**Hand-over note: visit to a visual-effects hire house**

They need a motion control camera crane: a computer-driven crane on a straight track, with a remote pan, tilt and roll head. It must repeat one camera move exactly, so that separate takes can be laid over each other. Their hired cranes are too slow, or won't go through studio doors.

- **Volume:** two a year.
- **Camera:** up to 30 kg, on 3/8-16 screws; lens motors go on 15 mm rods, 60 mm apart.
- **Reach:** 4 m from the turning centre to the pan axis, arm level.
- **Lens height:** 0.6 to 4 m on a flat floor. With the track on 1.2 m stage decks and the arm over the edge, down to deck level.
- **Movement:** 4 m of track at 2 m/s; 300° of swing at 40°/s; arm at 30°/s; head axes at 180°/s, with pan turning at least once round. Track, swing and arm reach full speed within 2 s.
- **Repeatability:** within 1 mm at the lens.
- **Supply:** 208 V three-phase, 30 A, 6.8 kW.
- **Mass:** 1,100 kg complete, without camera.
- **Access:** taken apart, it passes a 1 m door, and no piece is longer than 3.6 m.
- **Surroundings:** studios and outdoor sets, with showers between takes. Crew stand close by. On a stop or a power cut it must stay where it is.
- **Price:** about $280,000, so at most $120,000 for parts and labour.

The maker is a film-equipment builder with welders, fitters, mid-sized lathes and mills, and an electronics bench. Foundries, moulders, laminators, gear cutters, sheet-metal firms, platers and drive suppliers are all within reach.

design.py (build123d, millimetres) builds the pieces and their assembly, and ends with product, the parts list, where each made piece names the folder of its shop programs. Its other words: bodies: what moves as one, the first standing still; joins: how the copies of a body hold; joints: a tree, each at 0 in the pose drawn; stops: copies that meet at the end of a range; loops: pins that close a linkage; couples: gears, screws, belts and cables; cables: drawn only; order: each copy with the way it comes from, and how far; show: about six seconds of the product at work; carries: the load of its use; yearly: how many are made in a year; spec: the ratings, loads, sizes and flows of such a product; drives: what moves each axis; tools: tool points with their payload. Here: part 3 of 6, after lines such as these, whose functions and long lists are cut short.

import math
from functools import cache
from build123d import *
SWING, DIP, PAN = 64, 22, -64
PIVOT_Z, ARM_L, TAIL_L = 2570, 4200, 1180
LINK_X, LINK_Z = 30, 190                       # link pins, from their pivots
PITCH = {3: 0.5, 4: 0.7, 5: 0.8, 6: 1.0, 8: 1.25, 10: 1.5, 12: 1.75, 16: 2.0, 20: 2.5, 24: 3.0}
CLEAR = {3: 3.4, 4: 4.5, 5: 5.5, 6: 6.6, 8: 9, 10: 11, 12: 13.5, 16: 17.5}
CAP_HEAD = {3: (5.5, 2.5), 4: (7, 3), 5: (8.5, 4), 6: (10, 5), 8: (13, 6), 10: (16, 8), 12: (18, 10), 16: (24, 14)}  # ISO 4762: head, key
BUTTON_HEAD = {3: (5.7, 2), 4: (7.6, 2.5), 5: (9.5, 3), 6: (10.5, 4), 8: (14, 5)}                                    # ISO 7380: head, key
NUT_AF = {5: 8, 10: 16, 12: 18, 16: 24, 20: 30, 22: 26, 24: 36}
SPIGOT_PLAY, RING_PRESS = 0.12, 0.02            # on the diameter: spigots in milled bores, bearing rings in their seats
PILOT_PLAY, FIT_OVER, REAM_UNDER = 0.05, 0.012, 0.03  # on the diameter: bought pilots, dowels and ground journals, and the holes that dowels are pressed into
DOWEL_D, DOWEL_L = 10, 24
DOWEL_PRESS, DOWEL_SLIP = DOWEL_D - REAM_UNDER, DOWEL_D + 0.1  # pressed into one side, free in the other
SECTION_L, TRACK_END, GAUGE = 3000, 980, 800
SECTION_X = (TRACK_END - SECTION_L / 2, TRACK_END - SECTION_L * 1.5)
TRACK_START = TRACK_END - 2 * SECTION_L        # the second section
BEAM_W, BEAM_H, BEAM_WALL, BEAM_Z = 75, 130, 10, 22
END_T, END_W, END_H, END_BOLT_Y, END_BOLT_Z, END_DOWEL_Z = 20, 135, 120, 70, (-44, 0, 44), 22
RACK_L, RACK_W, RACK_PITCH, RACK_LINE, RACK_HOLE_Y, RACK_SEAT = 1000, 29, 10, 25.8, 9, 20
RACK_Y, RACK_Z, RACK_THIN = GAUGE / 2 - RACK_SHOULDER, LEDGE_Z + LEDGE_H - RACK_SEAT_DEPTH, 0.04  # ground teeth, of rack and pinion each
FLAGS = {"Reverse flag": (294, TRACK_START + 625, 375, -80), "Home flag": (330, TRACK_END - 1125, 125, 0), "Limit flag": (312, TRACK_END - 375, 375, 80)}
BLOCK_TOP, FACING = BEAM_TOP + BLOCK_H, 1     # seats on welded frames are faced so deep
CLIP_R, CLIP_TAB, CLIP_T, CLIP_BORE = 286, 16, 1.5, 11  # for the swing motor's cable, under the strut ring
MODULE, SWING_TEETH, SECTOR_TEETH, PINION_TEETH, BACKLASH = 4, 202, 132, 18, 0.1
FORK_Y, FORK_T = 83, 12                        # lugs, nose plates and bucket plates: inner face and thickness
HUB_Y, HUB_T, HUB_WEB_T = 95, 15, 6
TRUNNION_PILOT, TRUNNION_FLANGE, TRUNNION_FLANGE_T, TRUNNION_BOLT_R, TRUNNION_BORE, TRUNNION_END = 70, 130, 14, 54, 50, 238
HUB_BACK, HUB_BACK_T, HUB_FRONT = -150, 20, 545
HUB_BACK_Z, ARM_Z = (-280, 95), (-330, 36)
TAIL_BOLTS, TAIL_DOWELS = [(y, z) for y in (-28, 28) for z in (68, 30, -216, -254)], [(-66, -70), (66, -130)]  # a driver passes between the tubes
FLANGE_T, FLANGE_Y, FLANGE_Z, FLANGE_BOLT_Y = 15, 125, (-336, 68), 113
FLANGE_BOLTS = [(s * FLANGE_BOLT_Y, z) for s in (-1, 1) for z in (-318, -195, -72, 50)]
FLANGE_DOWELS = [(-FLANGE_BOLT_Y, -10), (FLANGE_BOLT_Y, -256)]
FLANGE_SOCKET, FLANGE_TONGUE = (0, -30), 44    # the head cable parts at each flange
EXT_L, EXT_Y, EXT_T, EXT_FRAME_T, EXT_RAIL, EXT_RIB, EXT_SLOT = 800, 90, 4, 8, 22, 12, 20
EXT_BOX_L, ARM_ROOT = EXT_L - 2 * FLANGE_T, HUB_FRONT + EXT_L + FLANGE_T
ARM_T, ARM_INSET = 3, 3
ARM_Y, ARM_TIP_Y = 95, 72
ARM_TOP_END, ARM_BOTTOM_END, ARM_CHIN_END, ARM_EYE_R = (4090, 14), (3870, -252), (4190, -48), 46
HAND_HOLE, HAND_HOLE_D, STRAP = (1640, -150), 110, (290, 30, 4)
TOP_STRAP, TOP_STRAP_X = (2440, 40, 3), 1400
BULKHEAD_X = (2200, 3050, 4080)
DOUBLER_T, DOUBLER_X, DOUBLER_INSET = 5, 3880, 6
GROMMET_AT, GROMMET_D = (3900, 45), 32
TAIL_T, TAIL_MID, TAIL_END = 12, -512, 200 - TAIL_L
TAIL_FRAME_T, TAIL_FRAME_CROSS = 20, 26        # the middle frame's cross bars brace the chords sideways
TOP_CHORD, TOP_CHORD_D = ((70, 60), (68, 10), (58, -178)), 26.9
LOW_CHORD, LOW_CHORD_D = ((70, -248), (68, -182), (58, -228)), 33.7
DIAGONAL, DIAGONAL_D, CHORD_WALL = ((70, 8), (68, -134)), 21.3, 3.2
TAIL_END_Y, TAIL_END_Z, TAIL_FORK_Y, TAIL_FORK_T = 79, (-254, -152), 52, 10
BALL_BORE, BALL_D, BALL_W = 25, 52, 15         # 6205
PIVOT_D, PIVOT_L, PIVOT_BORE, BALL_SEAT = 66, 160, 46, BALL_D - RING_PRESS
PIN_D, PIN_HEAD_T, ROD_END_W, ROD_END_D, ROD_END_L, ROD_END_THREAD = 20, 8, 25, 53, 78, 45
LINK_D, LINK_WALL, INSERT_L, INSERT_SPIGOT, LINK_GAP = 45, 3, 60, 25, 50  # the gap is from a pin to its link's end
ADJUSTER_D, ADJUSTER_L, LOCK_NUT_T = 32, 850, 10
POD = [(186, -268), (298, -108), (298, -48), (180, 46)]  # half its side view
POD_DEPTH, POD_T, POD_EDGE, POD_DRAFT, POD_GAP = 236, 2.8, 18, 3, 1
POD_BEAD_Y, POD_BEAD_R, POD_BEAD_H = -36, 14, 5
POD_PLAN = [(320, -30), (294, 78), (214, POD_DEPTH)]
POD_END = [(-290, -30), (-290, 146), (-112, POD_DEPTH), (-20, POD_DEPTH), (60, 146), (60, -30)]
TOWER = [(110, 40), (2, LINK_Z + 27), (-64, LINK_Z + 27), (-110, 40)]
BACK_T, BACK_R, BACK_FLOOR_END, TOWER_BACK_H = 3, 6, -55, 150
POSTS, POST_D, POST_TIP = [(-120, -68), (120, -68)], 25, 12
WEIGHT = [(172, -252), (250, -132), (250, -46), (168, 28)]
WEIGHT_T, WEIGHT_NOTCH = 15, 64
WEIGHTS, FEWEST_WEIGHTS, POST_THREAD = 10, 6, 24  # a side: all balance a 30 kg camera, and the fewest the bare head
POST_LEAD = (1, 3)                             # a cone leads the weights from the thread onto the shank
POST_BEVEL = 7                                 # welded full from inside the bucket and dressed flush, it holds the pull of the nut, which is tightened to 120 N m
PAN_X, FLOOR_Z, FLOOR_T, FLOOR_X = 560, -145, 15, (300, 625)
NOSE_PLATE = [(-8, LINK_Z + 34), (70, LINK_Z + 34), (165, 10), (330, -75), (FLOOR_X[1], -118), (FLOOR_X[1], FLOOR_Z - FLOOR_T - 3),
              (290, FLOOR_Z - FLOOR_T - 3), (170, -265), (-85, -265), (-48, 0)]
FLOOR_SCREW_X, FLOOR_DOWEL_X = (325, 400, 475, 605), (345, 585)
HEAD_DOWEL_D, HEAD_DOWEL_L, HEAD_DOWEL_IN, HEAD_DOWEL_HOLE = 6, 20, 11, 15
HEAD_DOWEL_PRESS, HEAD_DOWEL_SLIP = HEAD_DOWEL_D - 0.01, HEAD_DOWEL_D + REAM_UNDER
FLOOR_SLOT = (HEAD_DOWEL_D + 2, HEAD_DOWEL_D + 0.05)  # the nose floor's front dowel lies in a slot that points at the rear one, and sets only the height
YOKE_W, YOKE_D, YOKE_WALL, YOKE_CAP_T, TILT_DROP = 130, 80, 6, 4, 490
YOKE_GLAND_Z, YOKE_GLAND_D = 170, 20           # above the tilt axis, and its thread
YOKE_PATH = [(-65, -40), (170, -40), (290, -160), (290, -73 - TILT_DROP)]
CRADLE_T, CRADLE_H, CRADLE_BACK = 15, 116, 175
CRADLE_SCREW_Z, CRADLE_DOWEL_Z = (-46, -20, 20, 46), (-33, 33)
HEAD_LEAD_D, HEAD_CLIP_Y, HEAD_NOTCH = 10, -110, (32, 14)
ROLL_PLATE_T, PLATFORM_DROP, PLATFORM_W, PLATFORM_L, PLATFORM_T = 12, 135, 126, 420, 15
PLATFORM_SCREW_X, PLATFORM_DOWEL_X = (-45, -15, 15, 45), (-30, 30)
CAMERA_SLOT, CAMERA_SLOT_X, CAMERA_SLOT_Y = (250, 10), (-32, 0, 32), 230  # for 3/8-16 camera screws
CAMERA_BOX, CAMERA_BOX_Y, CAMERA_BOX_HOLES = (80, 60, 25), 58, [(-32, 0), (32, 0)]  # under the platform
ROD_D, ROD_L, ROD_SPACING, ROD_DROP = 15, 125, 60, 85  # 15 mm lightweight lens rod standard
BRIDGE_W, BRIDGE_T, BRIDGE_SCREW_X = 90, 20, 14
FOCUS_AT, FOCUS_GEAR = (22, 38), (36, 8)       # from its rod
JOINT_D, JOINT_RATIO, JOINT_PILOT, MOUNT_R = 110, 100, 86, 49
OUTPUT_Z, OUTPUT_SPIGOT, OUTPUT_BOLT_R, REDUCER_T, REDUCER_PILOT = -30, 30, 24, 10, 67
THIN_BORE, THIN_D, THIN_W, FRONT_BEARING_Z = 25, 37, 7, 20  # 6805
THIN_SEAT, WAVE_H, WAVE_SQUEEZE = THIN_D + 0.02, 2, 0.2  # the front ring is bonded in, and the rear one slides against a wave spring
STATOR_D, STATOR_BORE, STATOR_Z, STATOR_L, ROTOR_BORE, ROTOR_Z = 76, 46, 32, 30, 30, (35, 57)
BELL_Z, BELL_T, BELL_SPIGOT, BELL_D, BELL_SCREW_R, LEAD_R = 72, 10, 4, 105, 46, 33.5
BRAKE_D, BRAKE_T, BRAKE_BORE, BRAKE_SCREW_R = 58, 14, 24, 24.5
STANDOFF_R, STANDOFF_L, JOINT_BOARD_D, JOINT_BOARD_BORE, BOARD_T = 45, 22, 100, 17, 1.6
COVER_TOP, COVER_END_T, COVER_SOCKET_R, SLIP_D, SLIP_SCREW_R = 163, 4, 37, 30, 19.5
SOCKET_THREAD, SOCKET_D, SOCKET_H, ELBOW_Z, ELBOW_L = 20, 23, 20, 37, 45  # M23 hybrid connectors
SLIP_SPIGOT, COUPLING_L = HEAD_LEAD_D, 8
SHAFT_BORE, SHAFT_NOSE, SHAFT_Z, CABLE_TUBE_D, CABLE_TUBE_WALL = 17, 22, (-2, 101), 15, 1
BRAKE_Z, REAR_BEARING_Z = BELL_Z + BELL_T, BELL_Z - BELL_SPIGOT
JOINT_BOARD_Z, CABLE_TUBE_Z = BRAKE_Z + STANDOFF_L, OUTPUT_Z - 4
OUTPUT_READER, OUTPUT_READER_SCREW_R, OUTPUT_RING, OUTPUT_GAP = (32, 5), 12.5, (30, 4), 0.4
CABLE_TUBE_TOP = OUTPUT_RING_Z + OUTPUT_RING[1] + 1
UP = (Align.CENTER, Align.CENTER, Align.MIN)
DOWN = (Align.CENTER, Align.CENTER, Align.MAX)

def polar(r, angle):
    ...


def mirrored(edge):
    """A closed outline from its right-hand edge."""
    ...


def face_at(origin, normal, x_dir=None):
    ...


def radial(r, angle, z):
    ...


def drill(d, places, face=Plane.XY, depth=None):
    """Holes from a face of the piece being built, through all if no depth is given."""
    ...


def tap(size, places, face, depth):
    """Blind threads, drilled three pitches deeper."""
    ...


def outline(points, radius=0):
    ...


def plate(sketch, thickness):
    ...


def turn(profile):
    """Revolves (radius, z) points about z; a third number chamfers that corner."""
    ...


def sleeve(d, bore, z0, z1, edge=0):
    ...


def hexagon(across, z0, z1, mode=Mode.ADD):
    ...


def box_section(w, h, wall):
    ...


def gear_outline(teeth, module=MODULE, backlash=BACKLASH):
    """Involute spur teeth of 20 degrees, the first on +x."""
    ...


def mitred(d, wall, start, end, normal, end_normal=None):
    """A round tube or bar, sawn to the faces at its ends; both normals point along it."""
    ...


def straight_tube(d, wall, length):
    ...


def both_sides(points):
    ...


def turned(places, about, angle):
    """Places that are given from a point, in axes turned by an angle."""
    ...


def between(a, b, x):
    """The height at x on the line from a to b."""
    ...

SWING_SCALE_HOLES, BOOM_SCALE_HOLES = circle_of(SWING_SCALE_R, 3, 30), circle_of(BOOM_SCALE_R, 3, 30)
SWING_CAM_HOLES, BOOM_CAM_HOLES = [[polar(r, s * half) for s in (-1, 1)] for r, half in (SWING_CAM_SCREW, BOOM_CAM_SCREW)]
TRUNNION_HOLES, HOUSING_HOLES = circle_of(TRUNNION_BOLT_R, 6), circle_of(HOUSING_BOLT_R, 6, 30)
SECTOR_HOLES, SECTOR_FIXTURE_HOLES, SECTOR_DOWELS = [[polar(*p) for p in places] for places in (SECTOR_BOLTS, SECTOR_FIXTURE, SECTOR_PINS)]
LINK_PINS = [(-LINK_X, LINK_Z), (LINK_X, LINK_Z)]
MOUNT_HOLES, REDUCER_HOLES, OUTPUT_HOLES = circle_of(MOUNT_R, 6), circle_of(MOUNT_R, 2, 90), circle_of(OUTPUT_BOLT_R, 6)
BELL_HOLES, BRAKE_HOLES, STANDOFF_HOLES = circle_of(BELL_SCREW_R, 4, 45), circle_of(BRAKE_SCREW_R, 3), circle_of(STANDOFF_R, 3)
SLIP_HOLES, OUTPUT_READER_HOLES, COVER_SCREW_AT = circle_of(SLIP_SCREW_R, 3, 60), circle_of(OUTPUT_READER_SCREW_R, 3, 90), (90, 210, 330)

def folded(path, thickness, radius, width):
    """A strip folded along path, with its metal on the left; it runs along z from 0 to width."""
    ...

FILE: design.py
# ---------------------------------------------------------------- hub and arm
HUB_X = (HUB_BACK + HUB_BACK_T, HUB_FRONT - FLANGE_T)
HUB_BOTTOM, HUB_TOP = [((HUB_X[0], back), (HUB_X[1], front)) for back, front in zip(HUB_BACK_Z, ARM_Z)]


def hub_plate(outer):
    """What both sides share; outer is the height of the face that is spot-faced for the trunnion."""
    plate(outline([*HUB_BOTTOM, *reversed(HUB_TOP)]), HUB_T)
    drill(TRUNNION_PILOT, [(0, 0)])
    drill(TRUNNION_FLANGE + 2, [(0, 0)], Plane.XY.offset(outer), FACING)
    drill(10, TRUNNION_HOLES)
    drill(110, [(260, -215)])                   # hand hole


def make_hub_side():
    with BuildPart() as side:
        hub_plate(HUB_T)
        drill(12, SECTOR_HOLES)
        drill(DOWEL_PRESS, SECTOR_DOWELS)
    return side.part


def make_far_hub_side():
    with BuildPart() as side:
        hub_plate(0)
        drill(6, turned(BOOM_CAM_HOLES, (0, 0), -90))
        drill(4, BOOM_SCALE_HOLES)
    return side.part


def web_length(line, thickness):
    """A web along line, short enough for its square ends to stay between the flanges."""
    (x0, z0), (x1, z1) = line
    return round(math.hypot(x1 - x0, z1 - z0) - 2 * thickness * abs(z1 - z0) / (x1 - x0), 1) - 0.2


def hub_web(line):
    with BuildPart() as web:
        Box(web_length(line, HUB_WEB_T / 2), 2 * (HUB_Y - HUB_T), HUB_WEB_T)
        drill(90, [(-170, 0), (0, 0), (170, 0)])
    return web.part


def make_hub_top():
    return hub_web(HUB_TOP)


def make_hub_bottom():
    return hub_web(HUB_BOTTOM)


def make_hub_back():
    with BuildPart() as back:
        plate(outline(mirrored([(HUB_Y, z) for z in HUB_BACK_Z]), 3), HUB_BACK_T)
        drill(12, TAIL_BOLTS)
        drill(DOWEL_PRESS, TAIL_DOWELS)
    return back.part


def arm_flange(bolt, dowel, socket=False):
    with BuildPart() as flange:
        with BuildSketch():
            add(outline(mirrored([(FLANGE_Y, z) for z in FLANGE_Z]), 12))
            add(outline(mirrored([(HUB_Y - 30, ARM_Z[0] + 30), (HUB_Y - 30, ARM_Z[1] - 30)]), 25), mode=Mode.SUBTRACT)
            if socket:
                SlotCenterPoint((0, (FLANGE_SOCKET[1] + ARM_Z[1]) / 2), FLANGE_SOCKET, FLANGE_TONGUE)
                with Locations(FLANGE_SOCKET):
                    Circle(SOCKET_THREAD / 2, mode=Mode.SUBTRACT)
        extrude(amount=FLANGE_T)
        drill(bolt, FLANGE_BOLTS)
        drill(dowel, FLANGE_DOWELS)
    return flange.part


def make_tapped_flange():
    return arm_flange(10, DOWEL_PRESS, socket=True)


def make_plain_flange():
    return arm_flange(CLEAR[10], DOWEL_SLIP)


EXT_BAY = (EXT_BOX_L - 4 * EXT_RIB) / 3
EXT_BAYS = [(EXT_BAY + EXT_RIB) * k for k in (-1, 0, 1)]


def make_extension_side():
    with BuildPart() as side:
        with BuildSketch():
            add(outline(mirrored([(EXT_BOX_L / 2, z) for z in ARM_Z])))
            with Locations(*[(x, ARM_Z[1] - EXT_RAIL - EXT_SLOT / 2 - 4) for x in EXT_BAYS]):
                RectangleRounded(EXT_BAY - 24, EXT_SLOT, 5, mode=Mode.SUBTRACT)
        extrude(amount=EXT_T)
    return side.part


def make_extension_frame():
    with BuildPart() as frame:
        with BuildSketch():
            add(outline(mirrored([(EXT_BOX_L / 2, z) for z in ARM_Z])))
            with Locations(*[(x, sum(ARM_Z) / 2) for x in EXT_BAYS]):
                RectangleRounded(EXT_BAY, ARM_Z[1] - ARM_Z[0] - 2 * EXT_RAIL, 6, mode=Mode.SUBTRACT)
        extrude(amount=EXT_FRAME_T)
    return frame.part


def make_extension_web():
    with BuildPart() as web:
        with BuildSketch():
            Rectangle(EXT_BOX_L, 2 * (EXT_Y - EXT_T))
            for k in range(-2, 3):
                s = 1 if k % 2 else -1
                add(outline([(k * 125 - 100, s * 62), (k * 125 + 100, s * 62), (k * 125, -s * 62)], 10), mode=Mode.SUBTRACT)
        extrude(amount=EXT_T)
    return web.part


ARM_TAPER = math.degrees(math.atan2(ARM_Y - ARM_TIP_Y, ARM_L - ARM_ROOT))
ARM_TOP, ARM_BOTTOM = ((ARM_ROOT, ARM_Z[1]), ARM_TOP_END), ((ARM_ROOT, ARM_Z[0]), ARM_BOTTOM_END)
GROMMET_HOLE = (GROMMET_AT[0] - (ARM_ROOT + ARM_TOP_END[0]) / 2, GROMMET_AT[1])
ARM_CHIN = ((ARM_BOTTOM_END[0] + 4, ARM_BOTTOM_END[1] + 4), (ARM_CHIN_END[0] - 20, ARM_CHIN_END[1] - 11))


def arm_inside(x):
    """Half the width between the arm's sides."""
    return between((ARM_ROOT, ARM_Y), (ARM_L, ARM_TIP_Y), x) - ARM_T - 0.1


def make_arm_side():
    with BuildPart() as side:
        with BuildSketch():
            with BuildLine():
                crown, chin = (ARM_L - 14, ARM_EYE_R - 2), (ARM_L + 25, -ARM_EYE_R + 7)
                Polyline(crown, ARM_TOP_END, ARM_TOP[0], *ARM_BOTTOM, ARM_CHIN_END, chin)
                ThreePointArc(chin, (ARM_L + ARM_EYE_R, 0), crown)
            make_face()
        extrude(amount=ARM_T / 2, both=True)
        drill(HAND_HOLE_D, [HAND_HOLE])
        drill(PIVOT_D + 0.2, [(ARM_L, 0)])
    return side.part


def arm_web(line):
    half = web_length(line, ARM_T / 2) / 2
    root, tip = arm_inside(line[0][0]), arm_inside(line[1][0])
    extrude(outline([(-half, -root), (half, -tip), (half, tip), (-half, root)]), ARM_T / 2, both=True)


def make_arm_top():
    with BuildPart() as web:
        arm_web(ARM_TOP)
        drill(GROMMET_D, [GROMMET_HOLE])
    return web.part


def make_grommet():
    groove, lip, half = GROMMET_D / 2, GROMMET_D / 2 + 3, ARM_T / 2
    with BuildPart() as grommet:
        turn([(11, -half - 3, 1), (lip, -half - 3, 2), (lip, -half), (groove, -half), (groove, half), (lip, half), (lip, half + 3, 2), (11, half + 3, 1)])
    return grommet.part


def make_arm_bottom():
    with BuildPart() as web:
        arm_web(ARM_BOTTOM)
    return web.part


def make_arm_chin():
    with BuildPart() as web:
        arm_web(ARM_CHIN)
    return web.part


def bulkhead(x):
    inset = ARM_INSET + ARM_T + 0.2
    low, high, half = between(*ARM_BOTTOM, x) + inset, between(*ARM_TOP, x) - inset, arm_inside(x + ARM_T)
    with BuildPart() as wall:
        with BuildSketch():
            add(outline(mirrored([(half, low), (half, high)]), 6))
            add(outline(mirrored([(half - 25, low + 25), (half - 25, high - 25)]), 30), mode=Mode.SUBTRACT)
        extrude(amount=ARM_T)
    return wall.part


def make_root_bulkhead():
    return bulkhead(BULKHEAD_X[0])


def make_tip_bulkhead():
    return bulkhead(BULKHEAD_X[1])


def make_nose_bulkhead():
    """Closes the box just behind the nose tube."""
    x, inset = BULKHEAD_X[2], ARM_INSET + ARM_T + 0.2
    (x0, z0), (x1, z1) = ARM_CHIN
    low, half = between(*ARM_CHIN, x + ARM_T) + inset * math.hypot(1, (z1 - z0) / (x1 - x0)), arm_inside(x + ARM_T)
    with BuildPart() as wall:
        plate(outline(mirrored([(half, low), (half, between(*ARM_TOP, x + ARM_T) - inset)]), 6), ARM_T)
    return wall.part


def make_nose_doubler():
    """Backs an ear of the arm and the ends of its seams, and leads the nose tube's load into the closed box."""
    r, top = ARM_EYE_R - DOUBLER_INSET, ARM_TOP_END[1] - DOUBLER_INSET
    low, crown, chin = between(ARM_BOTTOM_END, ARM_CHIN_END, DOUBLER_X) + DOUBLER_INSET, *turned([polar(r, 100), polar(r, -57)], (ARM_L, 0), 0)
    with BuildPart() as doubler:
        with BuildSketch():
            with BuildLine():
                Polyline(crown, (ARM_TOP_END[0], top), (DOUBLER_X, top), (DOUBLER_X, low), (ARM_CHIN_END[0], ARM_CHIN_END[1] + DOUBLER_INSET), chin)
                ThreePointArc(chin, (ARM_L + r, 0), crown)
            make_face()
            fillet(vertices().group_by(Axis.X)[0], 20)
        extrude(amount=DOUBLER_T)
        drill(PIVOT_D + 0.2, [(ARM_L, 0)])
    return doubler.part


def make_top_strap():
    with BuildPart() as strap:
        Box(*TOP_STRAP, align=(Align.MIN, Align.MAX, Align.MIN))
    return strap.part


def make_root_strap():
    with BuildPart() as strap:
        with BuildSketch():
            RectangleRounded(*STRAP[:2], 5)
        extrude(amount=STRAP[2])
    return strap.part


def pivot_tube():
    half, seat = PIVOT_L / 2, PIVOT_L / 2 - BALL_W
    with BuildPart() as tube:
        turn([(BALL_SEAT / 2, -half, 0.5), (PIVOT_D / 2, -half, 1), (PIVOT_D / 2, half, 1), (BALL_SEAT / 2, half, 0.5),
              (BALL_SEAT / 2, seat), (PIVOT_BORE / 2, seat), (PIVOT_BORE / 2, -seat), (BALL_SEAT / 2, -seat)])
    return tube.part


def make_nose_tube():
    return pivot_tube()


# ---------------------------------------------------------------- tail
TAIL_BAYS = ((HUB_BACK - TAIL_T, TAIL_MID), (TAIL_MID - TAIL_FRAME_T, TAIL_END))


def chord_ends(chord, bay, side=1):
    return [(x, side * y, z) for x, (y, z) in zip(TAIL_BAYS[bay], chord[bay:])]


def make_tail_root():
    with BuildPart() as root:
        with BuildSketch():
            add(outline(mirrored([(HUB_Y, z) for z in HUB_BACK_Z]), 12))
            add(outline(mirrored([(40, -194), (40, 8)]), 25), mode=Mode.SUBTRACT)
        extrude(amount=TAIL_T)
        drill(CLEAR[12], TAIL_BOLTS)
        drill(DOWEL_SLIP, TAIL_DOWELS)
    return root.part


def make_tail_frame():
    (y, top), (_, low), bar = TOP_CHORD[1], LOW_CHORD[1], 18
    with BuildPart() as frame:
        with BuildSketch():
            with Locations((0, (top + low) / 2)):
                Rectangle(2 * y + bar, top - low + TAIL_FRAME_CROSS)
                Rectangle(2 * y - bar, top - low - TAIL_FRAME_CROSS, mode=Mode.SUBTRACT)
            for at, d in ((TOP_CHORD[1], TOP_CHORD_D), (LOW_CHORD[1], LOW_CHORD_D), (DIAGONAL[1], DIAGONAL_D)):
                with Locations(*both_sides([at])):
                    Circle(round(d / 2) + 5)
        extrude(amount=TAIL_FRAME_T)
    return frame.part


def make_tail_end():
    with BuildPart() as end:
        plate(outline(mirrored([(TAIL_END_Y, z) for z in TAIL_END_Z]), 12), TAIL_T)
    return end.part


def make_inner_top_chord():
    return mitred(TOP_CHORD_D, CHORD_WALL, *chord_ends(TOP_CHORD, 0), (-1, 0, 0))


def make_outer_top_chord():
    return mitred(TOP_CHORD_D, CHORD_WALL, *chord_ends(TOP_CHORD, 1), (-1, 0, 0))


def make_inner_low_chord():
    return mitred(LOW_CHORD_D, CHORD_WALL, *chord_ends(LOW_CHORD, 0), (-1, 0, 0))


def make_outer_low_chord():
    return mitred(LOW_CHORD_D, CHORD_WALL, *chord_ends(LOW_CHORD, 1), (-1, 0, 0))


def make_tail_diagonal():
    return mitred(DIAGONAL_D, CHORD_WALL, *chord_ends(DIAGONAL, 0), (-1, 0, 0))


def make_tail_fork():
    """Rises inside the bucket from the truss's end to the bucket pivot"""
    root, r = TAIL_L + TAIL_END - TAIL_T, PIVOT_D / 2 + 16
    with BuildPart() as fork:
        with BuildSketch():
            with BuildLine():
                Polyline(polar(r, 215), (root - 58, TAIL_END_Z[0] + 4), (root, TAIL_END_Z[0] + 4), (root, TAIL_END_Z[1] - 4), polar(r, 50))
                ThreePointArc(polar(r, 50), polar(r, 130), polar(r, 215))
            make_face()
        extrude(amount=TAIL_FORK_T)
        drill(PIVOT_D + 0.2, [(0, 0)])
    return fork.part


def make_tail_tube():
    return pivot_tube()


# ---------------------------------------------------------------- pivots and links
PIN_GRIP = 2 * (FORK_Y + FORK_T)


def headed_pin(d, thread, thread_l):
    """Head under z = 0, with two flats to hold it by."""
    head, r, root, neck = d / 2 + 7, d / 2 - 0.01, thread / 2 - 0.75 * PITCH[thread], PIN_GRIP - 3
    with BuildPart() as pin:
        turn([(0, -PIN_HEAD_T), (head, -PIN_HEAD_T, 1), (head, 0), (r, 0), (r, neck, 1), (root, neck), (root, neck + 4), (thread / 2, neck + 4),
              (thread / 2, PIN_GRIP + thread_l, 1.5), (0, PIN_GRIP + thread_l)])
        with Locations(*[(0, s * (d / 2 + 3.5 + 5), -3) for s in (-1, 1)]):
            Box(2 * head, 10, PIN_HEAD_T, align=DOWN, mode=Mode.SUBTRACT)
    return pin.part


def make_axle():
    return headed_pin(BALL_BORE, 20, 31)


def make_link_pin():
    return headed_pin(PIN_D, 16, 26)


def spacer(d, bore, length):
    with BuildPart() as ring:
        sleeve(d, bore + 0.5, 0, length, 0.3)
    return ring.part


def make_axle_spacer():
    return spacer(32, BALL_BORE, PIVOT_L - 2 * BALL_W)


def make_axle_washer():
    return spacer(32, BALL_BORE, FORK_Y - PIVOT_L / 2)


def make_link_spacer():
    return spacer(26, PIN_D, FORK_Y - ROD_END_W / 2)

NOSE_LINK_L = ARM_L - 2 * LINK_GAP - ADJUSTER_L - 2 * (INSERT_L - INSERT_SPIGOT)
TAIL_LINK_L = TAIL_L - 2 * LINK_GAP - 2 * (INSERT_L - INSERT_SPIGOT)


def make_nose_link():
    return straight_tube(LINK_D, LINK_WALL, NOSE_LINK_L)


def make_tail_link():
    return straight_tube(LINK_D, LINK_WALL, TAIL_LINK_L)


def make_link_insert():
    """Its outer end on z = 0, its spigot up."""
    shoulder, spigot = INSERT_L - INSERT_SPIGOT, LINK_D / 2 - LINK_WALL - 0.1
    with BuildPart() as insert:
        turn([(10, 0), (ADJUSTER_D / 2, 0), (LINK_D / 2, shoulder - 12), (LINK_D / 2, shoulder), (spigot, shoulder), (spigot, INSERT_L, 1), (10, INSERT_L)])
    return insert.part


def make_link_adjuster():
    with BuildPart() as rod:
        Cylinder(ADJUSTER_D / 2, ADJUSTER_L, align=UP)
        tap(20, [(0, 0)], Plane.XY.offset(ADJUSTER_L), ROD_END_THREAD)
        tap(20, [(0, 0)], Plane.XY, ROD_END_THREAD)
    return rod.part


def make_rod_end():
    """Eye about z, shank toward +x."""
    with BuildPart() as eye:
        Cylinder(ROD_END_D / 2, 18)
        with Locations(Plane.YZ):
            Cylinder(9, ROD_END_L - ROD_END_THREAD - 1, align=UP, rotation=(0, 0, 45))
        with Locations(Plane.YZ.offset(ROD_END_L)):
            Cylinder(10, ROD_END_THREAD + 2, align=DOWN)
        Sphere(17.47, mode=Mode.SUBTRACT)
    return eye.part


def make_rod_end_ball():
    with BuildPart() as ball:
        Sphere(17.45)
        Box(40, 40, ROD_END_W, mode=Mode.INTERSECT)
        Hole(PIN_D / 2)
    return ball.part


# ---------------------------------------------------------------- bucket
def make_bucket_plate():
    with BuildPart() as side:
        with BuildSketch():
            add(outline(mirrored(POD), POD_EDGE))
            Polygon(*TOWER, align=None)
            fillet(vertices().group_by(Axis.Y)[-1], 26)
        extrude(amount=FORK_T)
        drill(BALL_BORE, [(0, 0)])
        drill(PIN_D, LINK_PINS[:1])
        drill(POST_D - 3, POSTS)
    return side.part


BACK_PATH = [*[(6 - x, z + lift) for (x, z), lift in zip(POD[::-1], (-6, -4, 2, 5))], (BACK_FLOOR_END, POD[0][1] + 5)]


def make_bucket_back():
    with BuildPart() as back:
        add(folded(BACK_PATH, BACK_T, BACK_R, 2 * FORK_Y))
    return back.part


def make_tower_back():
    with BuildPart() as back:
        Box(TOWER_BACK_H, 2 * FORK_Y, BACK_T, align=(Align.MIN, Align.CENTER, Align.MIN))
    return back.part


STACK, POST_TOP = WEIGHTS * WEIGHT_T, POD_GAP + POD_DEPTH
POST_NECK, POST_RELIEF, POST_THREAD_END = FEWEST_WEIGHTS * WEIGHT_T - 3, (19.5, 5), STACK + 36


def make_weight_post():
    r, root, major, start = POST_D / 2, POST_RELIEF[0] / 2, POST_THREAD / 2, POST_NECK + POST_RELIEF[1]
    with BuildPart() as post:
        turn([(0, -FORK_T), (r - 1.6, -FORK_T, POST_BEVEL), (r - 1.6, 0), (r, 0), (r, POST_NECK - POST_LEAD[1]), (r - POST_LEAD[0], POST_NECK),
              (root, POST_NECK), (root, start), (major, start), (major, POST_THREAD_END),
              (8, POST_THREAD_END + 4), (8, POST_TOP - POD_T), (POST_TIP / 2, POST_TOP - POD_T), (POST_TIP / 2, POST_TOP, 0.5), (0, POST_TOP)])
        tap(6, [(0, 0)], Plane.XY.offset(POST_TOP), 14)
    return post.part


def make_weight():
    with BuildPart() as weight:
        with BuildSketch():
            add(outline(mirrored(WEIGHT), POD_EDGE))
            SlotCenterPoint((0, 60), (0, 0), WEIGHT_NOTCH, mode=Mode.SUBTRACT)
            with Locations((-105, -8), (105, -8)):
                SlotOverall(100, 30, mode=Mode.SUBTRACT)  # hand holds
        extrude(amount=WEIGHT_T)
        drill(POST_D + 1, POSTS)
    return weight.part


def pod_block():
    """The faceted body that its three views give."""
    extrude(Pos(0, 0, POD_PLAN[0][1]) * outline(mirrored(POD)), 2 * POD_DEPTH, dir=(0, 0, 1), taper=POD_DRAFT)
    extrude(Plane.XZ * outline(mirrored(POD_PLAN)), 2 * POD_DEPTH, both=True, mode=Mode.INTERSECT)
    extrude(Plane.YZ * outline(POD_END), 2 * POD_DEPTH, both=True, mode=Mode.INTERSECT)


def pod_form(wall, foot=0):
    """With all edges rounded and a bead round its shoulder; wall inside its outer face, and cut off at z = foot."""
    with BuildPart(mode=Mode.PRIVATE) as bead:
        pod_block()
        offset(amount=POD_BEAD_H - POD_BEAD_R, kind=Kind.INTERSECTION)
        with Locations((0, POD_BEAD_Y)):
            Box(4 * POD_DEPTH, 2, 4 * POD_DEPTH, mode=Mode.INTERSECT)
        offset(amount=POD_BEAD_R - wall)
    with BuildPart(mode=Mode.PRIVATE) as form:
        pod_block()
        offset(amount=-POD_EDGE, kind=Kind.INTERSECTION)
        offset(amount=POD_EDGE - wall)
        add(bead.part)
        split(bisect_by=Plane.XY.offset(foot))
    return form.part


def make_pod_cover():
    with BuildPart() as cover:
        add(pod_form(0))
        add(pod_form(POD_T), mode=Mode.SUBTRACT)
        drill(POST_TIP + 1, POSTS)
    return cover.part


# ---------------------------------------------------------------- nose and head
FLOOR_DOWELS = [(x, FLOOR_Z - FLOOR_T / 2) for x in FLOOR_DOWEL_X]


def make_nose_plate():
    with BuildPart() as side:
        plate(outline(NOSE_PLATE, 18), FORK_T)
        drill(BALL_BORE, [(0, 0)])
        drill(PIN_D, LINK_PINS[1:])
        drill(CLEAR[8], [(x, FLOOR_Z - FLOOR_T / 2) for x in FLOOR_SCREW_X])
        drill(HEAD_DOWEL_SLIP, FLOOR_DOWELS[:1])
        with BuildSketch():
            with Locations(FLOOR_DOWELS[1]):
                SlotOverall(*FLOOR_SLOT)
        extrude(amount=FORK_T, mode=Mode.SUBTRACT)
        drill(100, [(50, -165), (175, -95)])    # lightening holes
    return side.part


def joint_seat(at=(0, 0), face=Plane.XY, depth=None):
    drill(JOINT_PILOT, [at], face, depth)
    drill(CLEAR[5], [(at[0] + x, at[1] + y) for x, y in MOUNT_HOLES], face, depth)


def output_seat(face=Plane.XY, depth=None):
    drill(OUTPUT_SPIGOT, [(0, 0)], face, depth)
    drill(CLEAR[6], OUTPUT_HOLES, face, depth)


def bolting_edge(face, screws, dowels, depth):
    """Threads and dowel holes along a milled edge."""
    tap(8, [(x, 0) for x in screws], face, depth)
    drill(HEAD_DOWEL_PRESS, [(x, 0) for x in dowels], face, HEAD_DOWEL_HOLE)


def make_nose_floor():
    """Its origin is on the pan axis."""
    with BuildPart() as floor:
        with Locations((sum(FLOOR_X) / 2 - PAN_X, 0)):
            Box(FLOOR_X[1] - FLOOR_X[0], 2 * FORK_Y, FLOOR_T, align=UP)
        joint_seat()
        drill(100, [(-170, 0)])
        for s in (-1, 1):
            bolting_edge(face_at((-PAN_X, s * FORK_Y, FLOOR_T / 2), (0, s, 0), (1, 0, 0)), FLOOR_SCREW_X, FLOOR_DOWEL_X, 16)
    return floor.part


def yoke_tube(k):
    """One length of the yoke, along z, with x toward the outside of its bends; square at the free ends and mitred between."""
    length, lean = math.dist(*YOKE_PATH[k:k + 2]), math.tan(math.radians(22.5))
    plate(Pos(0, 0, -YOKE_D) * box_section(YOKE_D, YOKE_W, YOKE_WALL), length + 2 * YOKE_D)
    split(bisect_by=face_at((0, 0, 0), (lean * (k > 0), 0, 1)), keep=Keep.TOP)
    split(bisect_by=face_at((0, 0, length), (-lean * (k < 2), 0, 1)), keep=Keep.BOTTOM)


def yoke_face(side, z):
    return face_at((side * YOKE_D / 2, 0, z), (side, 0, 0), (0, 0, 1))


def make_yoke_top():
    with BuildPart() as tube:
        yoke_tube(0)
        output_seat(yoke_face(1, -YOKE_PATH[0][0]), YOKE_WALL + 1)
        drill(66, [(0, 0)], yoke_face(-1, -YOKE_PATH[0][0]), YOKE_WALL + 1)
    return tube.part


def make_yoke_shoulder():
    with BuildPart() as tube:
        yoke_tube(1)
    return tube.part


def make_yoke_leg():
    z = TILT_DROP + YOKE_PATH[2][1]
    with BuildPart() as tube:
        yoke_tube(2)
        joint_seat(face=yoke_face(-1, z), depth=YOKE_WALL + 1)
        drill(JOINT_D + 2, [(0, 0)], yoke_face(1, z), YOKE_WALL + 1)
        drill(YOKE_GLAND_D, [(0, 0)], yoke_face(1, z - YOKE_GLAND_Z), YOKE_WALL + 1)
    return tube.part


def make_yoke_cap():
    with BuildPart() as cap:
        with BuildSketch():
            RectangleRounded(YOKE_D - 4, YOKE_W - 4, 3)
        extrude(amount=YOKE_CAP_T)
        drill(4.5, [(0, 0)])                    # vent for welding
    return cap.part


TILT_FACE = YOKE_PATH[2][0] - YOKE_D / 2 + YOKE_WALL
CRADLE_X = TILT_FACE + OUTPUT_Z - CRADLE_T


def make_cradle_side():
    """On the tilt axis, with x along the lens."""
    with BuildPart() as side:
        with BuildSketch():
            with BuildLine():
                Polyline((0, 42), (-CRADLE_BACK - CRADLE_T, CRADLE_H / 2), (-CRADLE_BACK - CRADLE_T, -CRADLE_H / 2), (0, -42))
                ThreePointArc((0, -42), (42, 0), (0, 42))
            make_face()
        extrude(amount=CRADLE_T)
        output_seat()
        drill(CLEAR[8], [(-CRADLE_BACK - CRADLE_T / 2, z) for z in CRADLE_SCREW_Z])
        drill(HEAD_DOWEL_SLIP, [(-CRADLE_BACK - CRADLE_T / 2, z) for z in CRADLE_DOWEL_Z])
        drill(5, [(HEAD_CLIP_Y, -CLIP_TAB)])
    return side.part


def make_cradle_back():
    with BuildPart() as back:
        with BuildSketch():
            with BuildLine():
                Polyline((0, CRADLE_H / 2), (CRADLE_X, CRADLE_H / 2), (CRADLE_X, -CRADLE_H / 2), (0, -CRADLE_H / 2))
                ThreePointArc((0, -CRADLE_H / 2), (-CRADLE_H / 2, 0), (0, CRADLE_H / 2))
            make_face()
            with Locations((CRADLE_X, 0)):
                SlotOverall(*HEAD_NOTCH, mode=Mode.SUBTRACT)
        extrude(amount=CRADLE_T)
        joint_seat()
        drill(50, [(105, 0)])
        bolting_edge(face_at((CRADLE_X, 0, CRADLE_T / 2), (1, 0, 0), (0, 1, 0)), CRADLE_SCREW_Z, CRADLE_DOWEL_Z, 18)
    return back.part


def make_roll_plate():
    foot = -PLATFORM_DROP - PLATFORM_T
    with BuildPart() as side:
        with BuildSketch():
            with BuildLine():
                Polyline((40, 0), (PLATFORM_W / 2, foot + 30), (PLATFORM_W / 2, foot), (-PLATFORM_W / 2, foot), (-PLATFORM_W / 2, foot + 30), (-40, 0))
                ThreePointArc((-40, 0), (0, 40), (40, 0))
            make_face()
        extrude(amount=ROLL_PLATE_T)
        output_seat()
        drill(CLEAR[8], [(x, foot + PLATFORM_T / 2) for x in PLATFORM_SCREW_X])
        drill(HEAD_DOWEL_SLIP, [(x, foot + PLATFORM_T / 2) for x in PLATFORM_DOWEL_X])
        drill(50, [(0, -85)])
    return side.part


BRIDGE_Y = PLATFORM_L - BRIDGE_T / 2 - 4


def make_platform():
    """y runs along the lens from the roll plate."""
    with BuildPart() as platform:
        with BuildSketch():
            Polygon(*mirrored([(PLATFORM_W / 2, 0), (PLATFORM_W / 2, PLATFORM_L)]), align=None)
            fillet(vertices().group_by(Axis.Y)[-1], 15)
            with Locations(*[(x, CAMERA_SLOT_Y) for x in CAMERA_SLOT_X]):
                SlotOverall(*CAMERA_SLOT, rotation=90, mode=Mode.SUBTRACT)
        extrude(amount=PLATFORM_T)
        drill(CLEAR[6], [(s * BRIDGE_SCREW_X, BRIDGE_Y) for s in (-1, 1)])
        drill(4, turned(CAMERA_BOX_HOLES, (0, CAMERA_BOX_Y), 0))
        bolting_edge(face_at((0, 0, PLATFORM_T / 2), (0, -1, 0), (1, 0, 0)), PLATFORM_SCREW_X, PLATFORM_DOWEL_X, 20)
    return platform.part


def make_camera_box():
    """Hangs under z = 0, with the camera's sockets for power, video and sync toward -x."""
    with BuildPart() as box:
        Box(*CAMERA_BOX, align=DOWN)
        with Locations(Plane.YZ.offset(-CAMERA_BOX[0] / 2) * Pos(0, -CAMERA_BOX[2] / 2)), GridLocations(18, 0, 3, 1):
            Cylinder(6, 10, align=DOWN)
        drill(CLEAR[4], CAMERA_BOX_HOLES)
    return box.part


ROD_Z = PLATFORM_DROP - ROD_DROP
BRIDGE_H = ROD_Z + ROD_D / 2 + 8


def make_rod_bridge():
    with BuildPart() as bridge:
        plate(outline(mirrored([(24, 0), (24, 22), (BRIDGE_W / 2, 36), (BRIDGE_W / 2, BRIDGE_H)]), 6), BRIDGE_T)
        drill(ROD_D + 0.1, [(s * ROD_SPACING / 2, ROD_Z) for s in (-1, 1)])
        drill(6, [(s * ROD_SPACING / 2, 0) for s in (-1, 1)], face_at((0, BRIDGE_H, BRIDGE_T / 2), (0, 1, 0), (1, 0, 0)), 12)
        tap(6, [(s * BRIDGE_SCREW_X, 0) for s in (-1, 1)], face_at((0, 0, BRIDGE_T / 2), (0, -1, 0), (1, 0, 0)), 12)
    return bridge.part


def make_lens_rod():
    return straight_tube(ROD_D, 2, ROD_L)


def make_focus_motor():
    """Its clamp lies round z."""
    with BuildPart() as motor:
        Cylinder(13, 20, align=UP)
        with BuildSketch():
            SlotCenterPoint((FOCUS_AT[0] * 0.75, FOCUS_AT[1] * 0.75), FOCUS_AT, 26)
        extrude(amount=20)
        with Locations(FOCUS_AT):
            Cylinder(15, 62, align=UP)
        drill(ROD_D, [(0, 0)])
        drill(8.05, [FOCUS_AT], depth=20)
    return motor.part


def make_focus_gear():
    with BuildPart() as gear:
        plate(Pos(0, 0, -FOCUS_GEAR[1] - 0.2) * gear_outline(round(FOCUS_GEAR[0] / 0.8) - 2, 0.8), FOCUS_GEAR[1])  # module 0.8, as on cine lenses
        with Locations((0, 0, 19.9)):
            Cylinder(4, 22, align=DOWN)
    return gear.part


# ---------------------------------------------------------------- head joint
def make_joint_housing():
    face, wall, seat = REDUCER_T, REDUCER_T + 5, FRONT_BEARING_Z + THIN_W
    with BuildPart() as housing:
        turn([(REDUCER_PILOT / 2, face, 0.5), (JOINT_D / 2, face, 0.5), (JOINT_D / 2, BELL_Z, 0.5), (STATOR_D / 2 + 0.02, BELL_Z, 0.5), (STATOR_D / 2 + 0.02, STATOR_Z),
              (STATOR_D / 2 - 3, STATOR_Z), (STATOR_D / 2 - 3, seat), (THIN_SEAT / 2, seat, 0.5), (THIN_SEAT / 2, FRONT_BEARING_Z), (THIN_D / 2 - 2, FRONT_BEARING_Z),
              (THIN_D / 2 - 2, wall), (REDUCER_PILOT / 2, wall)])
        tap(5, MOUNT_HOLES, Plane.XY.offset(face), 12)
        tap(4, REDUCER_HOLES, Plane.XY.offset(face), 10)
        tap(4, BELL_HOLES, Plane.XY.offset(BELL_Z), 12)
    return housing.part


def make_end_bell():
    seat = REAR_BEARING_Z + THIN_W + WAVE_H
    with BuildPart() as bell:
        turn([(THIN_SEAT / 2, REAR_BEARING_Z, 0.5), (STATOR_D / 2, REAR_BEARING_Z, 0.5), (STATOR_D / 2, BELL_Z), (BELL_D / 2, BELL_Z, 0.3), (BELL_D / 2, BRAKE_Z, 1),
              (THIN_D / 2 - 2, BRAKE_Z, 0.3), (THIN_D / 2 - 2, seat), (THIN_SEAT / 2, seat)])
        drill(CLEAR[4], BELL_HOLES)
        drill(3, BRAKE_HOLES + STANDOFF_HOLES)
        drill(7, [(-LEAD_R, 0)])
        for angle in COVER_SCREW_AT:
            tap(3, [(0, 0)], radial(BELL_D / 2, angle, BELL_Z + BELL_T / 2), 7)
    return bell.part


def make_rotor_shaft():
    nose, journal, step, seat = SHAFT_NOSE / 2 + RING_PRESS, (THIN_BORE + FIT_OVER) / 2, THIN_BORE / 2 + 1.5, ROTOR_BORE / 2 - 0.02
    front, hub, ring = FRONT_BEARING_Z + THIN_W, BRAKE_BORE / 2 - 0.02, SHAFT_NOSE / 2 - 0.02
    with BuildPart() as shaft:
        turn([(SHAFT_BORE / 2, SHAFT_Z[0], 0.5), (nose, SHAFT_Z[0], 0.5), (nose, 12), (journal, 12, 0.5), (journal, front), (step, front), (step, front + 3), (seat, front + 3, 0.5),
              (seat, ROTOR_Z[1]), (seat + 2, ROTOR_Z[1]), (seat + 2, ROTOR_Z[1] + 5), (step, ROTOR_Z[1] + 5), (step, REAR_BEARING_Z), (journal, REAR_BEARING_Z),
              (journal, BRAKE_Z), (hub, BRAKE_Z + 1.5), (hub, BRAKE_Z + BRAKE_T + 1, 0.3), (ring, BRAKE_Z + BRAKE_T + 1), (ring, SHAFT_Z[1], 0.5), (SHAFT_BORE / 2, SHAFT_Z[1], 0.5)])
    return shaft.part


def make_joint_cover():
    inner, under = BELL_D / 2 + 0.05, COVER_TOP - COVER_END_T
    with BuildPart() as cover:
        turn([(inner, BELL_Z, 0.5), (JOINT_D / 2, BELL_Z, 0.5), (JOINT_D / 2, COVER_TOP, 2), (SLIP_D / 2 + 0.25, COVER_TOP), (SLIP_D / 2 + 0.25, under), (inner, under)])
        drill(3, SLIP_HOLES)
        drill(SOCKET_THREAD, [(COVER_SOCKET_R, 0)])
        for angle in COVER_SCREW_AT:
            drill(CLEAR[3], [(0, 0)], radial(JOINT_D / 2, angle, BELL_Z + BELL_T / 2), 4)
    return cover.part


def make_cable_tube():
    return straight_tube(CABLE_TUBE_D, CABLE_TUBE_WALL, CABLE_TUBE_TOP - CABLE_TUBE_Z)


def make_joint_board():
    with BuildPart() as board:
        sleeve(JOINT_BOARD_D, JOINT_BOARD_BORE, 0, BOARD_T)
        drill(3.2, STANDOFF_HOLES + OUTPUT_READER_HOLES)
        drill(14, [(2 - LEAD_R, 0)])
    return board.part


def make_reducer_case():
    """Circular spline, and the outer race of the crossed-roller bearing."""
    r, front, back = 33.02, (JOINT_PILOT - PILOT_PLAY) / 2, (REDUCER_PILOT - PILOT_PLAY) / 2
    with BuildPart() as case:
        turn([(r, -26), (front, -26, 1), (front, 0), (JOINT_D / 2, 0, 0.5), (JOINT_D / 2, REDUCER_T, 0.5), (back, REDUCER_T),
              (back, REDUCER_T + 4.5, 0.5), (31, REDUCER_T + 4.5), (31, -4), (r, -4), (r, -12), (r + 4, -16), (r, -20)])
        drill(CLEAR[5], MOUNT_HOLES)
        drill(CLEAR[4], REDUCER_HOLES)
        drill(8, REDUCER_HOLES, depth=4.5)
    return case.part


def make_reducer_output():
    """Inner race and flexspline."""
    bore, spigot = CABLE_TUBE_D / 2 + 0.03, (OUTPUT_SPIGOT - PILOT_PLAY) / 2
    with BuildPart() as output:
        turn([(bore, CABLE_TUBE_Z), (spigot, CABLE_TUBE_Z, 0.5), (spigot, OUTPUT_Z), (33, OUTPUT_Z, 0.5), (33, -20), (37, -16), (33, -12), (33, -4.1),
              (30.9, -4.1), (30.9, 12), (30.1, 12), (30.1, -8), (bore, -8)])
        drill(6, OUTPUT_HOLES, Plane.XY.offset(OUTPUT_Z), 14)
    return output.part


def make_wave_generator():
    with BuildPart() as wave:
        turn([(SHAFT_NOSE / 2, -2), (16, -2), (16, 3), (30, 3), (30, 12), (SHAFT_NOSE / 2, 12)])
    return wave.part


def make_stator():
    with BuildPart() as stator:
        sleeve(STATOR_D, STATOR_BORE, 0, STATOR_L - 5)
        sleeve(STATOR_D - 4, STATOR_BORE + 2, STATOR_L - 5, STATOR_L, 1)
    return stator.part


def make_magnet_rotor():
    return straight_tube(STATOR_BORE - 1, (STATOR_BORE - 1 - ROTOR_BORE) / 2, ROTOR_Z[1] - ROTOR_Z[0])


def make_brake():
    with BuildPart() as brake:
        turn([(15.1, 0), (BRAKE_D / 2, 0), (BRAKE_D / 2, BRAKE_T, 0.5), (15.1, BRAKE_T), (15.1, 6.1), (21, 6.1), (21, 2.9), (15.1, 2.9)])
        drill(CLEAR[3], BRAKE_HOLES)
    return brake.part


def make_brake_disc():
    with BuildPart() as disc:
        turn([(BRAKE_BORE / 2, 2), (15, 2), (15, 3), (20.5, 3), (20.5, 6), (15, 6), (15, BRAKE_T), (BRAKE_BORE / 2, BRAKE_T)])
    return disc.part


def make_encoder_ring():
    return straight_tube(36, (36 - SHAFT_NOSE) / 2, 4)


def make_output_ring():
    return straight_tube(OUTPUT_RING[0], (OUTPUT_RING[0] - CABLE_TUBE_D - 0.06) / 2, OUTPUT_RING[1])


def make_output_reader():
    with BuildPart() as reader:
        sleeve(OUTPUT_READER[0], JOINT_BOARD_BORE, 0, OUTPUT_READER[1])
        drill(3, OUTPUT_READER_HOLES)
    return reader.part


def make_wave_spring():
    crests = [(THIN_D / 6 * k, (WAVE_H + WAVE_SQUEEZE - 0.4) * (k % 2) - WAVE_SQUEEZE) for k in range(-3, 4)]
    with BuildPart() as spring:
        extrude(Plane.XZ * outline([*crests, *[(x, z + 0.4) for x, z in reversed(crests)]]), THIN_D, both=True)
        Cylinder(THIN_D / 2 - 0.3, 10, mode=Mode.INTERSECT)
        drill(THIN_D - 6, [(0, 0)])
    return spring.part


def make_head_socket():
    thread_r, r = SOCKET_THREAD / 2, SOCKET_D / 2
    with BuildPart() as socket:
        turn([(0, -8), (thread_r, -8, 0.5), (thread_r, 0), (13, 0), (13, 4), (r, 4), (r, SOCKET_H, 0.5), (0, SOCKET_H)])
    return socket.part


def make_head_plug():
    """Lies as its socket does; the cable leaves toward +x."""
    with BuildPart() as plug:
        turn([(SOCKET_D / 2, 6), (13.5, 6), (13.5, ELBOW_Z + 13, 3), (0, ELBOW_Z + 13), (0, SOCKET_H), (SOCKET_D / 2, SOCKET_H)])
        with Locations(Plane.YZ * Pos(0, ELBOW_Z)):
            Cylinder(9.5, ELBOW_L, align=UP)
    return plug.part


def make_slip_ring():
    with BuildPart() as case:
        low = CABLE_TUBE_TOP + 6.1
        turn([(4.02, low), (SLIP_D / 2, low), (SLIP_D / 2, COVER_TOP), (23, COVER_TOP), (23, COVER_TOP + 3), (0, COVER_TOP + 3), (0, COVER_TOP - 6), (4.02, COVER_TOP - 6)])
        drill(CLEAR[3], SLIP_HOLES, Plane.XY.offset(COVER_TOP))
    return case.part


def make_slip_ring_rotor():
    r, end = SLIP_SPIGOT / 2, CABLE_TUBE_TOP
    with BuildPart() as rotor:
        turn([(0, end - COUPLING_L), (r, end - COUPLING_L, 0.5), (r, end), (7.5, end), (7.5, end + 6), (4, end + 6), (4, COVER_TOP - 6.1), (0, COVER_TOP - 6.1)])
    return rotor.part


def make_tube_sleeve():
    """Squeezed by a fifth in each end of the cable tube: one drives the slip ring's spigot, which pulls out with the cover, and one grips the cable."""
    with BuildPart() as bush:
        sleeve(CABLE_TUBE_D - 2 * CABLE_TUBE_WALL + 0.4, SLIP_SPIGOT - 0.4, -COUPLING_L, 0)
    return bush.part


# ---------------------------------------------------------------- standard parts
@cache
def cap_screw(d, length):
    head, key = CAP_HEAD[d]
    with BuildPart() as screw:
        turn([(0, -length), (d / 2, -length, 0.4), (d / 2, 0), (head / 2, 0), (head / 2, d, d / 10), (0, d)])
        hexagon(key, d * 0.45, d, Mode.SUBTRACT)
    return screw.part


@cache
def button_screw(d, length):
    head, key = BUTTON_HEAD[d]
    with BuildPart() as screw:
        turn([(0, -length), (d / 2, -length, 0.4), (d / 2, 0), (head / 2, 0), (head / 2, d * 0.08), (head * 0.42, d * 0.3), (head * 0.26, d * 0.55), (0, d * 0.55)])
        hexagon(key, d * 0.2, d, Mode.SUBTRACT)
    return screw.part


@cache
def set_screw(d, length):
    with BuildPart() as screw:
        turn([(0, -length), (d / 2, -length, 0.6), (d / 2, 0), (0, 0)])
        hexagon(d / 2, -d * 0.6, 0, Mode.SUBTRACT)
    return screw.part


@cache
def nut(d, height, collar=0):
    with BuildPart() as hex_nut:
        hexagon(NUT_AF[d], 0, height)
        if collar:
            Cylinder(NUT_AF[d] * 0.45, height + collar, align=UP)
        Hole(d / 2)
    return hex_nut.part


@cache
def washer(bore, d, thickness=3):
    return straight_tube(d, (d - bore) / 2, thickness)


@cache
def dowel(d=DOWEL_D, length=DOWEL_L):
    with BuildPart() as pin:
        turn([(0, 0), ((d + FIT_OVER) / 2, 0, d / 10), ((d + FIT_OVER) / 2, length, d / 10), (0, length)])
    return pin.part


@cache
def standoff(length):
    with BuildPart() as post:
        hexagon(5.5, 0, length)
        Cylinder(1.5, 6, align=DOWN)
        drill(3, [(0, 0)], Plane.XY.offset(length), 7)
    return post.part


def ball_ring(bore, d, width, outer):
    """The inner or the outer ring of a ball bearing; its row of balls is a ridge on the inner"""
    race, ball, middle = (bore + 0.32 * (d - bore)) / 2 + 0.05 * outer, 1.5, width / 2
    seat = (d if outer else bore) / 2
    with BuildPart() as ring:
        turn([(seat, 0), (race, 0), (race, middle - ball), (race + ball, middle), (race, middle + ball), (race, width), (seat, width)])
    return ring.part


def gland(d=16, bore=8.2):
    r = d / 2
    with BuildPart() as body:
        turn([(bore / 2, -8), (r, -8), (r, 0), (r + 1.5, 0), (r + 1.5, 5.5), (r + 2.6, 5.5), (r + 2.6, 25, 3), (bore / 2, 25)])
    return body.part


def stud(d, length):
    with BuildPart() as rod:
        Cylinder(d / 2, length, align=DOWN)
    return rod.part


# ---------------------------------------------------------------- places
def aim(frame, point, way, x_dir=None):
    return frame * Location(face_at(point, way, x_dir))


def upright(frame, y, x=0, z=0):
    """A plate that stands in the frame's x-z plane, from y toward -y."""
    return aim(frame, (x, y, z), (0, -1, 0), (1, 0, 0))


def across(frame, x, y=0, z=0):
    """A plate that stands across the frame's x, from x onward."""
    return aim(frame, (x, y, z), (1, 0, 0), (0, 1, 0))


def heads(frame, places, z, way=1):
    """Screws whose heads bear on the level z of a frame, from above (1) or below (-1)."""
    return [aim(frame, (x, y, z), (0, 0, way), (1, 0, 0)) for x, y in places]


def web_place(line, lift):
    (x0, z0), (x1, z1) = line
    slope = math.atan2(z1 - z0, x1 - x0)
    return BOOM * Pos((x0 + x1) / 2, 0, (z0 + z1) / 2 + lift / math.cos(slope)) * Rot(0, -math.degrees(slope), 0)


def meshed(toward, wheel_turn, teeth):
    """The pinion's turn that sets one of its gaps on a tooth of the wheel."""
    return toward + 180 + 180 / PINION_TEETH + (toward - wheel_turn) * teeth / PINION_TEETH


def each(piece, places):
    return [place * piece for place in places]


PX, PY, PZ, MX, MY, MZ = (1, 0, 0), (0, 1, 0), (0, 0, 1), (-1, 0, 0), (0, -1, 0), (0, 0, -1)
FLOOR, HALF_TURN, SIDES = Location(), Rot(0, 0, 180), (-1, 1)
TURRET = Rot(0, 0, SWING)
PIVOT = TURRET * Pos(0, 0, PIVOT_Z)
BOOM = PIVOT * Rot(0, DIP, 0)
NOSE, BUCKET = [BOOM * Pos(x, 0, 0) * Rot(0, -DIP, 0) for x in (ARM_L, -TAIL_L)]
NOSE_LINK = PIVOT * Pos(LINK_X, 0, LINK_Z) * Rot(0, DIP, 0)
TAIL_LINK = PIVOT * Pos(-LINK_X, 0, LINK_Z) * Rot(0, DIP, 0) * HALF_TURN
PAN_SEAT = NOSE * Pos(PAN_X, 0, FLOOR_Z) * HALF_TURN
YOKE = NOSE * Pos(PAN_X, 0, FLOOR_Z + OUTPUT_Z) * Rot(0, 0, PAN)
CRADLE = YOKE * Pos(0, 0, -TILT_DROP)
TILT_SEAT, ROLL_SEAT = aim(CRADLE, (TILT_FACE, 0, 0), (1, 0, 0), (0, 0, 1)), upright(CRADLE, -CRADLE_BACK - CRADLE_T)
JOINTS = [PAN_SEAT, TILT_SEAT, ROLL_SEAT]
OUTPUTS = [seat * Rot(0, 0, turn_by) for seat, turn_by in zip(JOINTS, (PAN, 90, 0))]
PLATFORM = CRADLE * Pos(0, -CRADLE_BACK - CRADLE_T - OUTPUT_Z + ROLL_PLATE_T, -PLATFORM_DROP)
BRIDGE = upright(PLATFORM, BRIDGE_Y + BRIDGE_T / 2)
FOCUS = BRIDGE * Pos(ROD_SPACING / 2, ROD_Z, -82)
YOKE_TUBES = [aim(YOKE, (a[0], 0, a[1]), (b[0] - a[0], 0, b[1] - a[1]), (a[1] - b[1], 0, b[0] - a[0])) for a, b in zip(YOKE_PATH, YOKE_PATH[1:])]

TRACK_SIDES = [Pos(x, s * GAUGE / 2, 0) * Rot(0, 0, 90 + 90 * s) for x in SECTION_X for s in SIDES]
RACKS = [Pos(TRACK_END - RACK_L * (k + 0.5), -RACK_Y, RACK_Z) for k in range(2 * SECTION_L // RACK_L)]
FLAG_SEATS = {name: Pos(x, 0, RACK_Z) for name, (_, x, _, _) in FLAGS.items()}
EAR_Y, EAR_Z = GAUGE / 2 - END_BOLT_Y, BEAM_Z + BEAM_H / 2
TRACK_ENDS = [(x, out, s) for x, out in ((TRACK_END, 1), (TRACK_START, -1)) for s in SIDES]
STOPS = [aim(FLOOR, (x, s * EAR_Y, EAR_Z), (out, 0, 0), (0, out, 0)) for x, out, s in TRACK_ENDS]
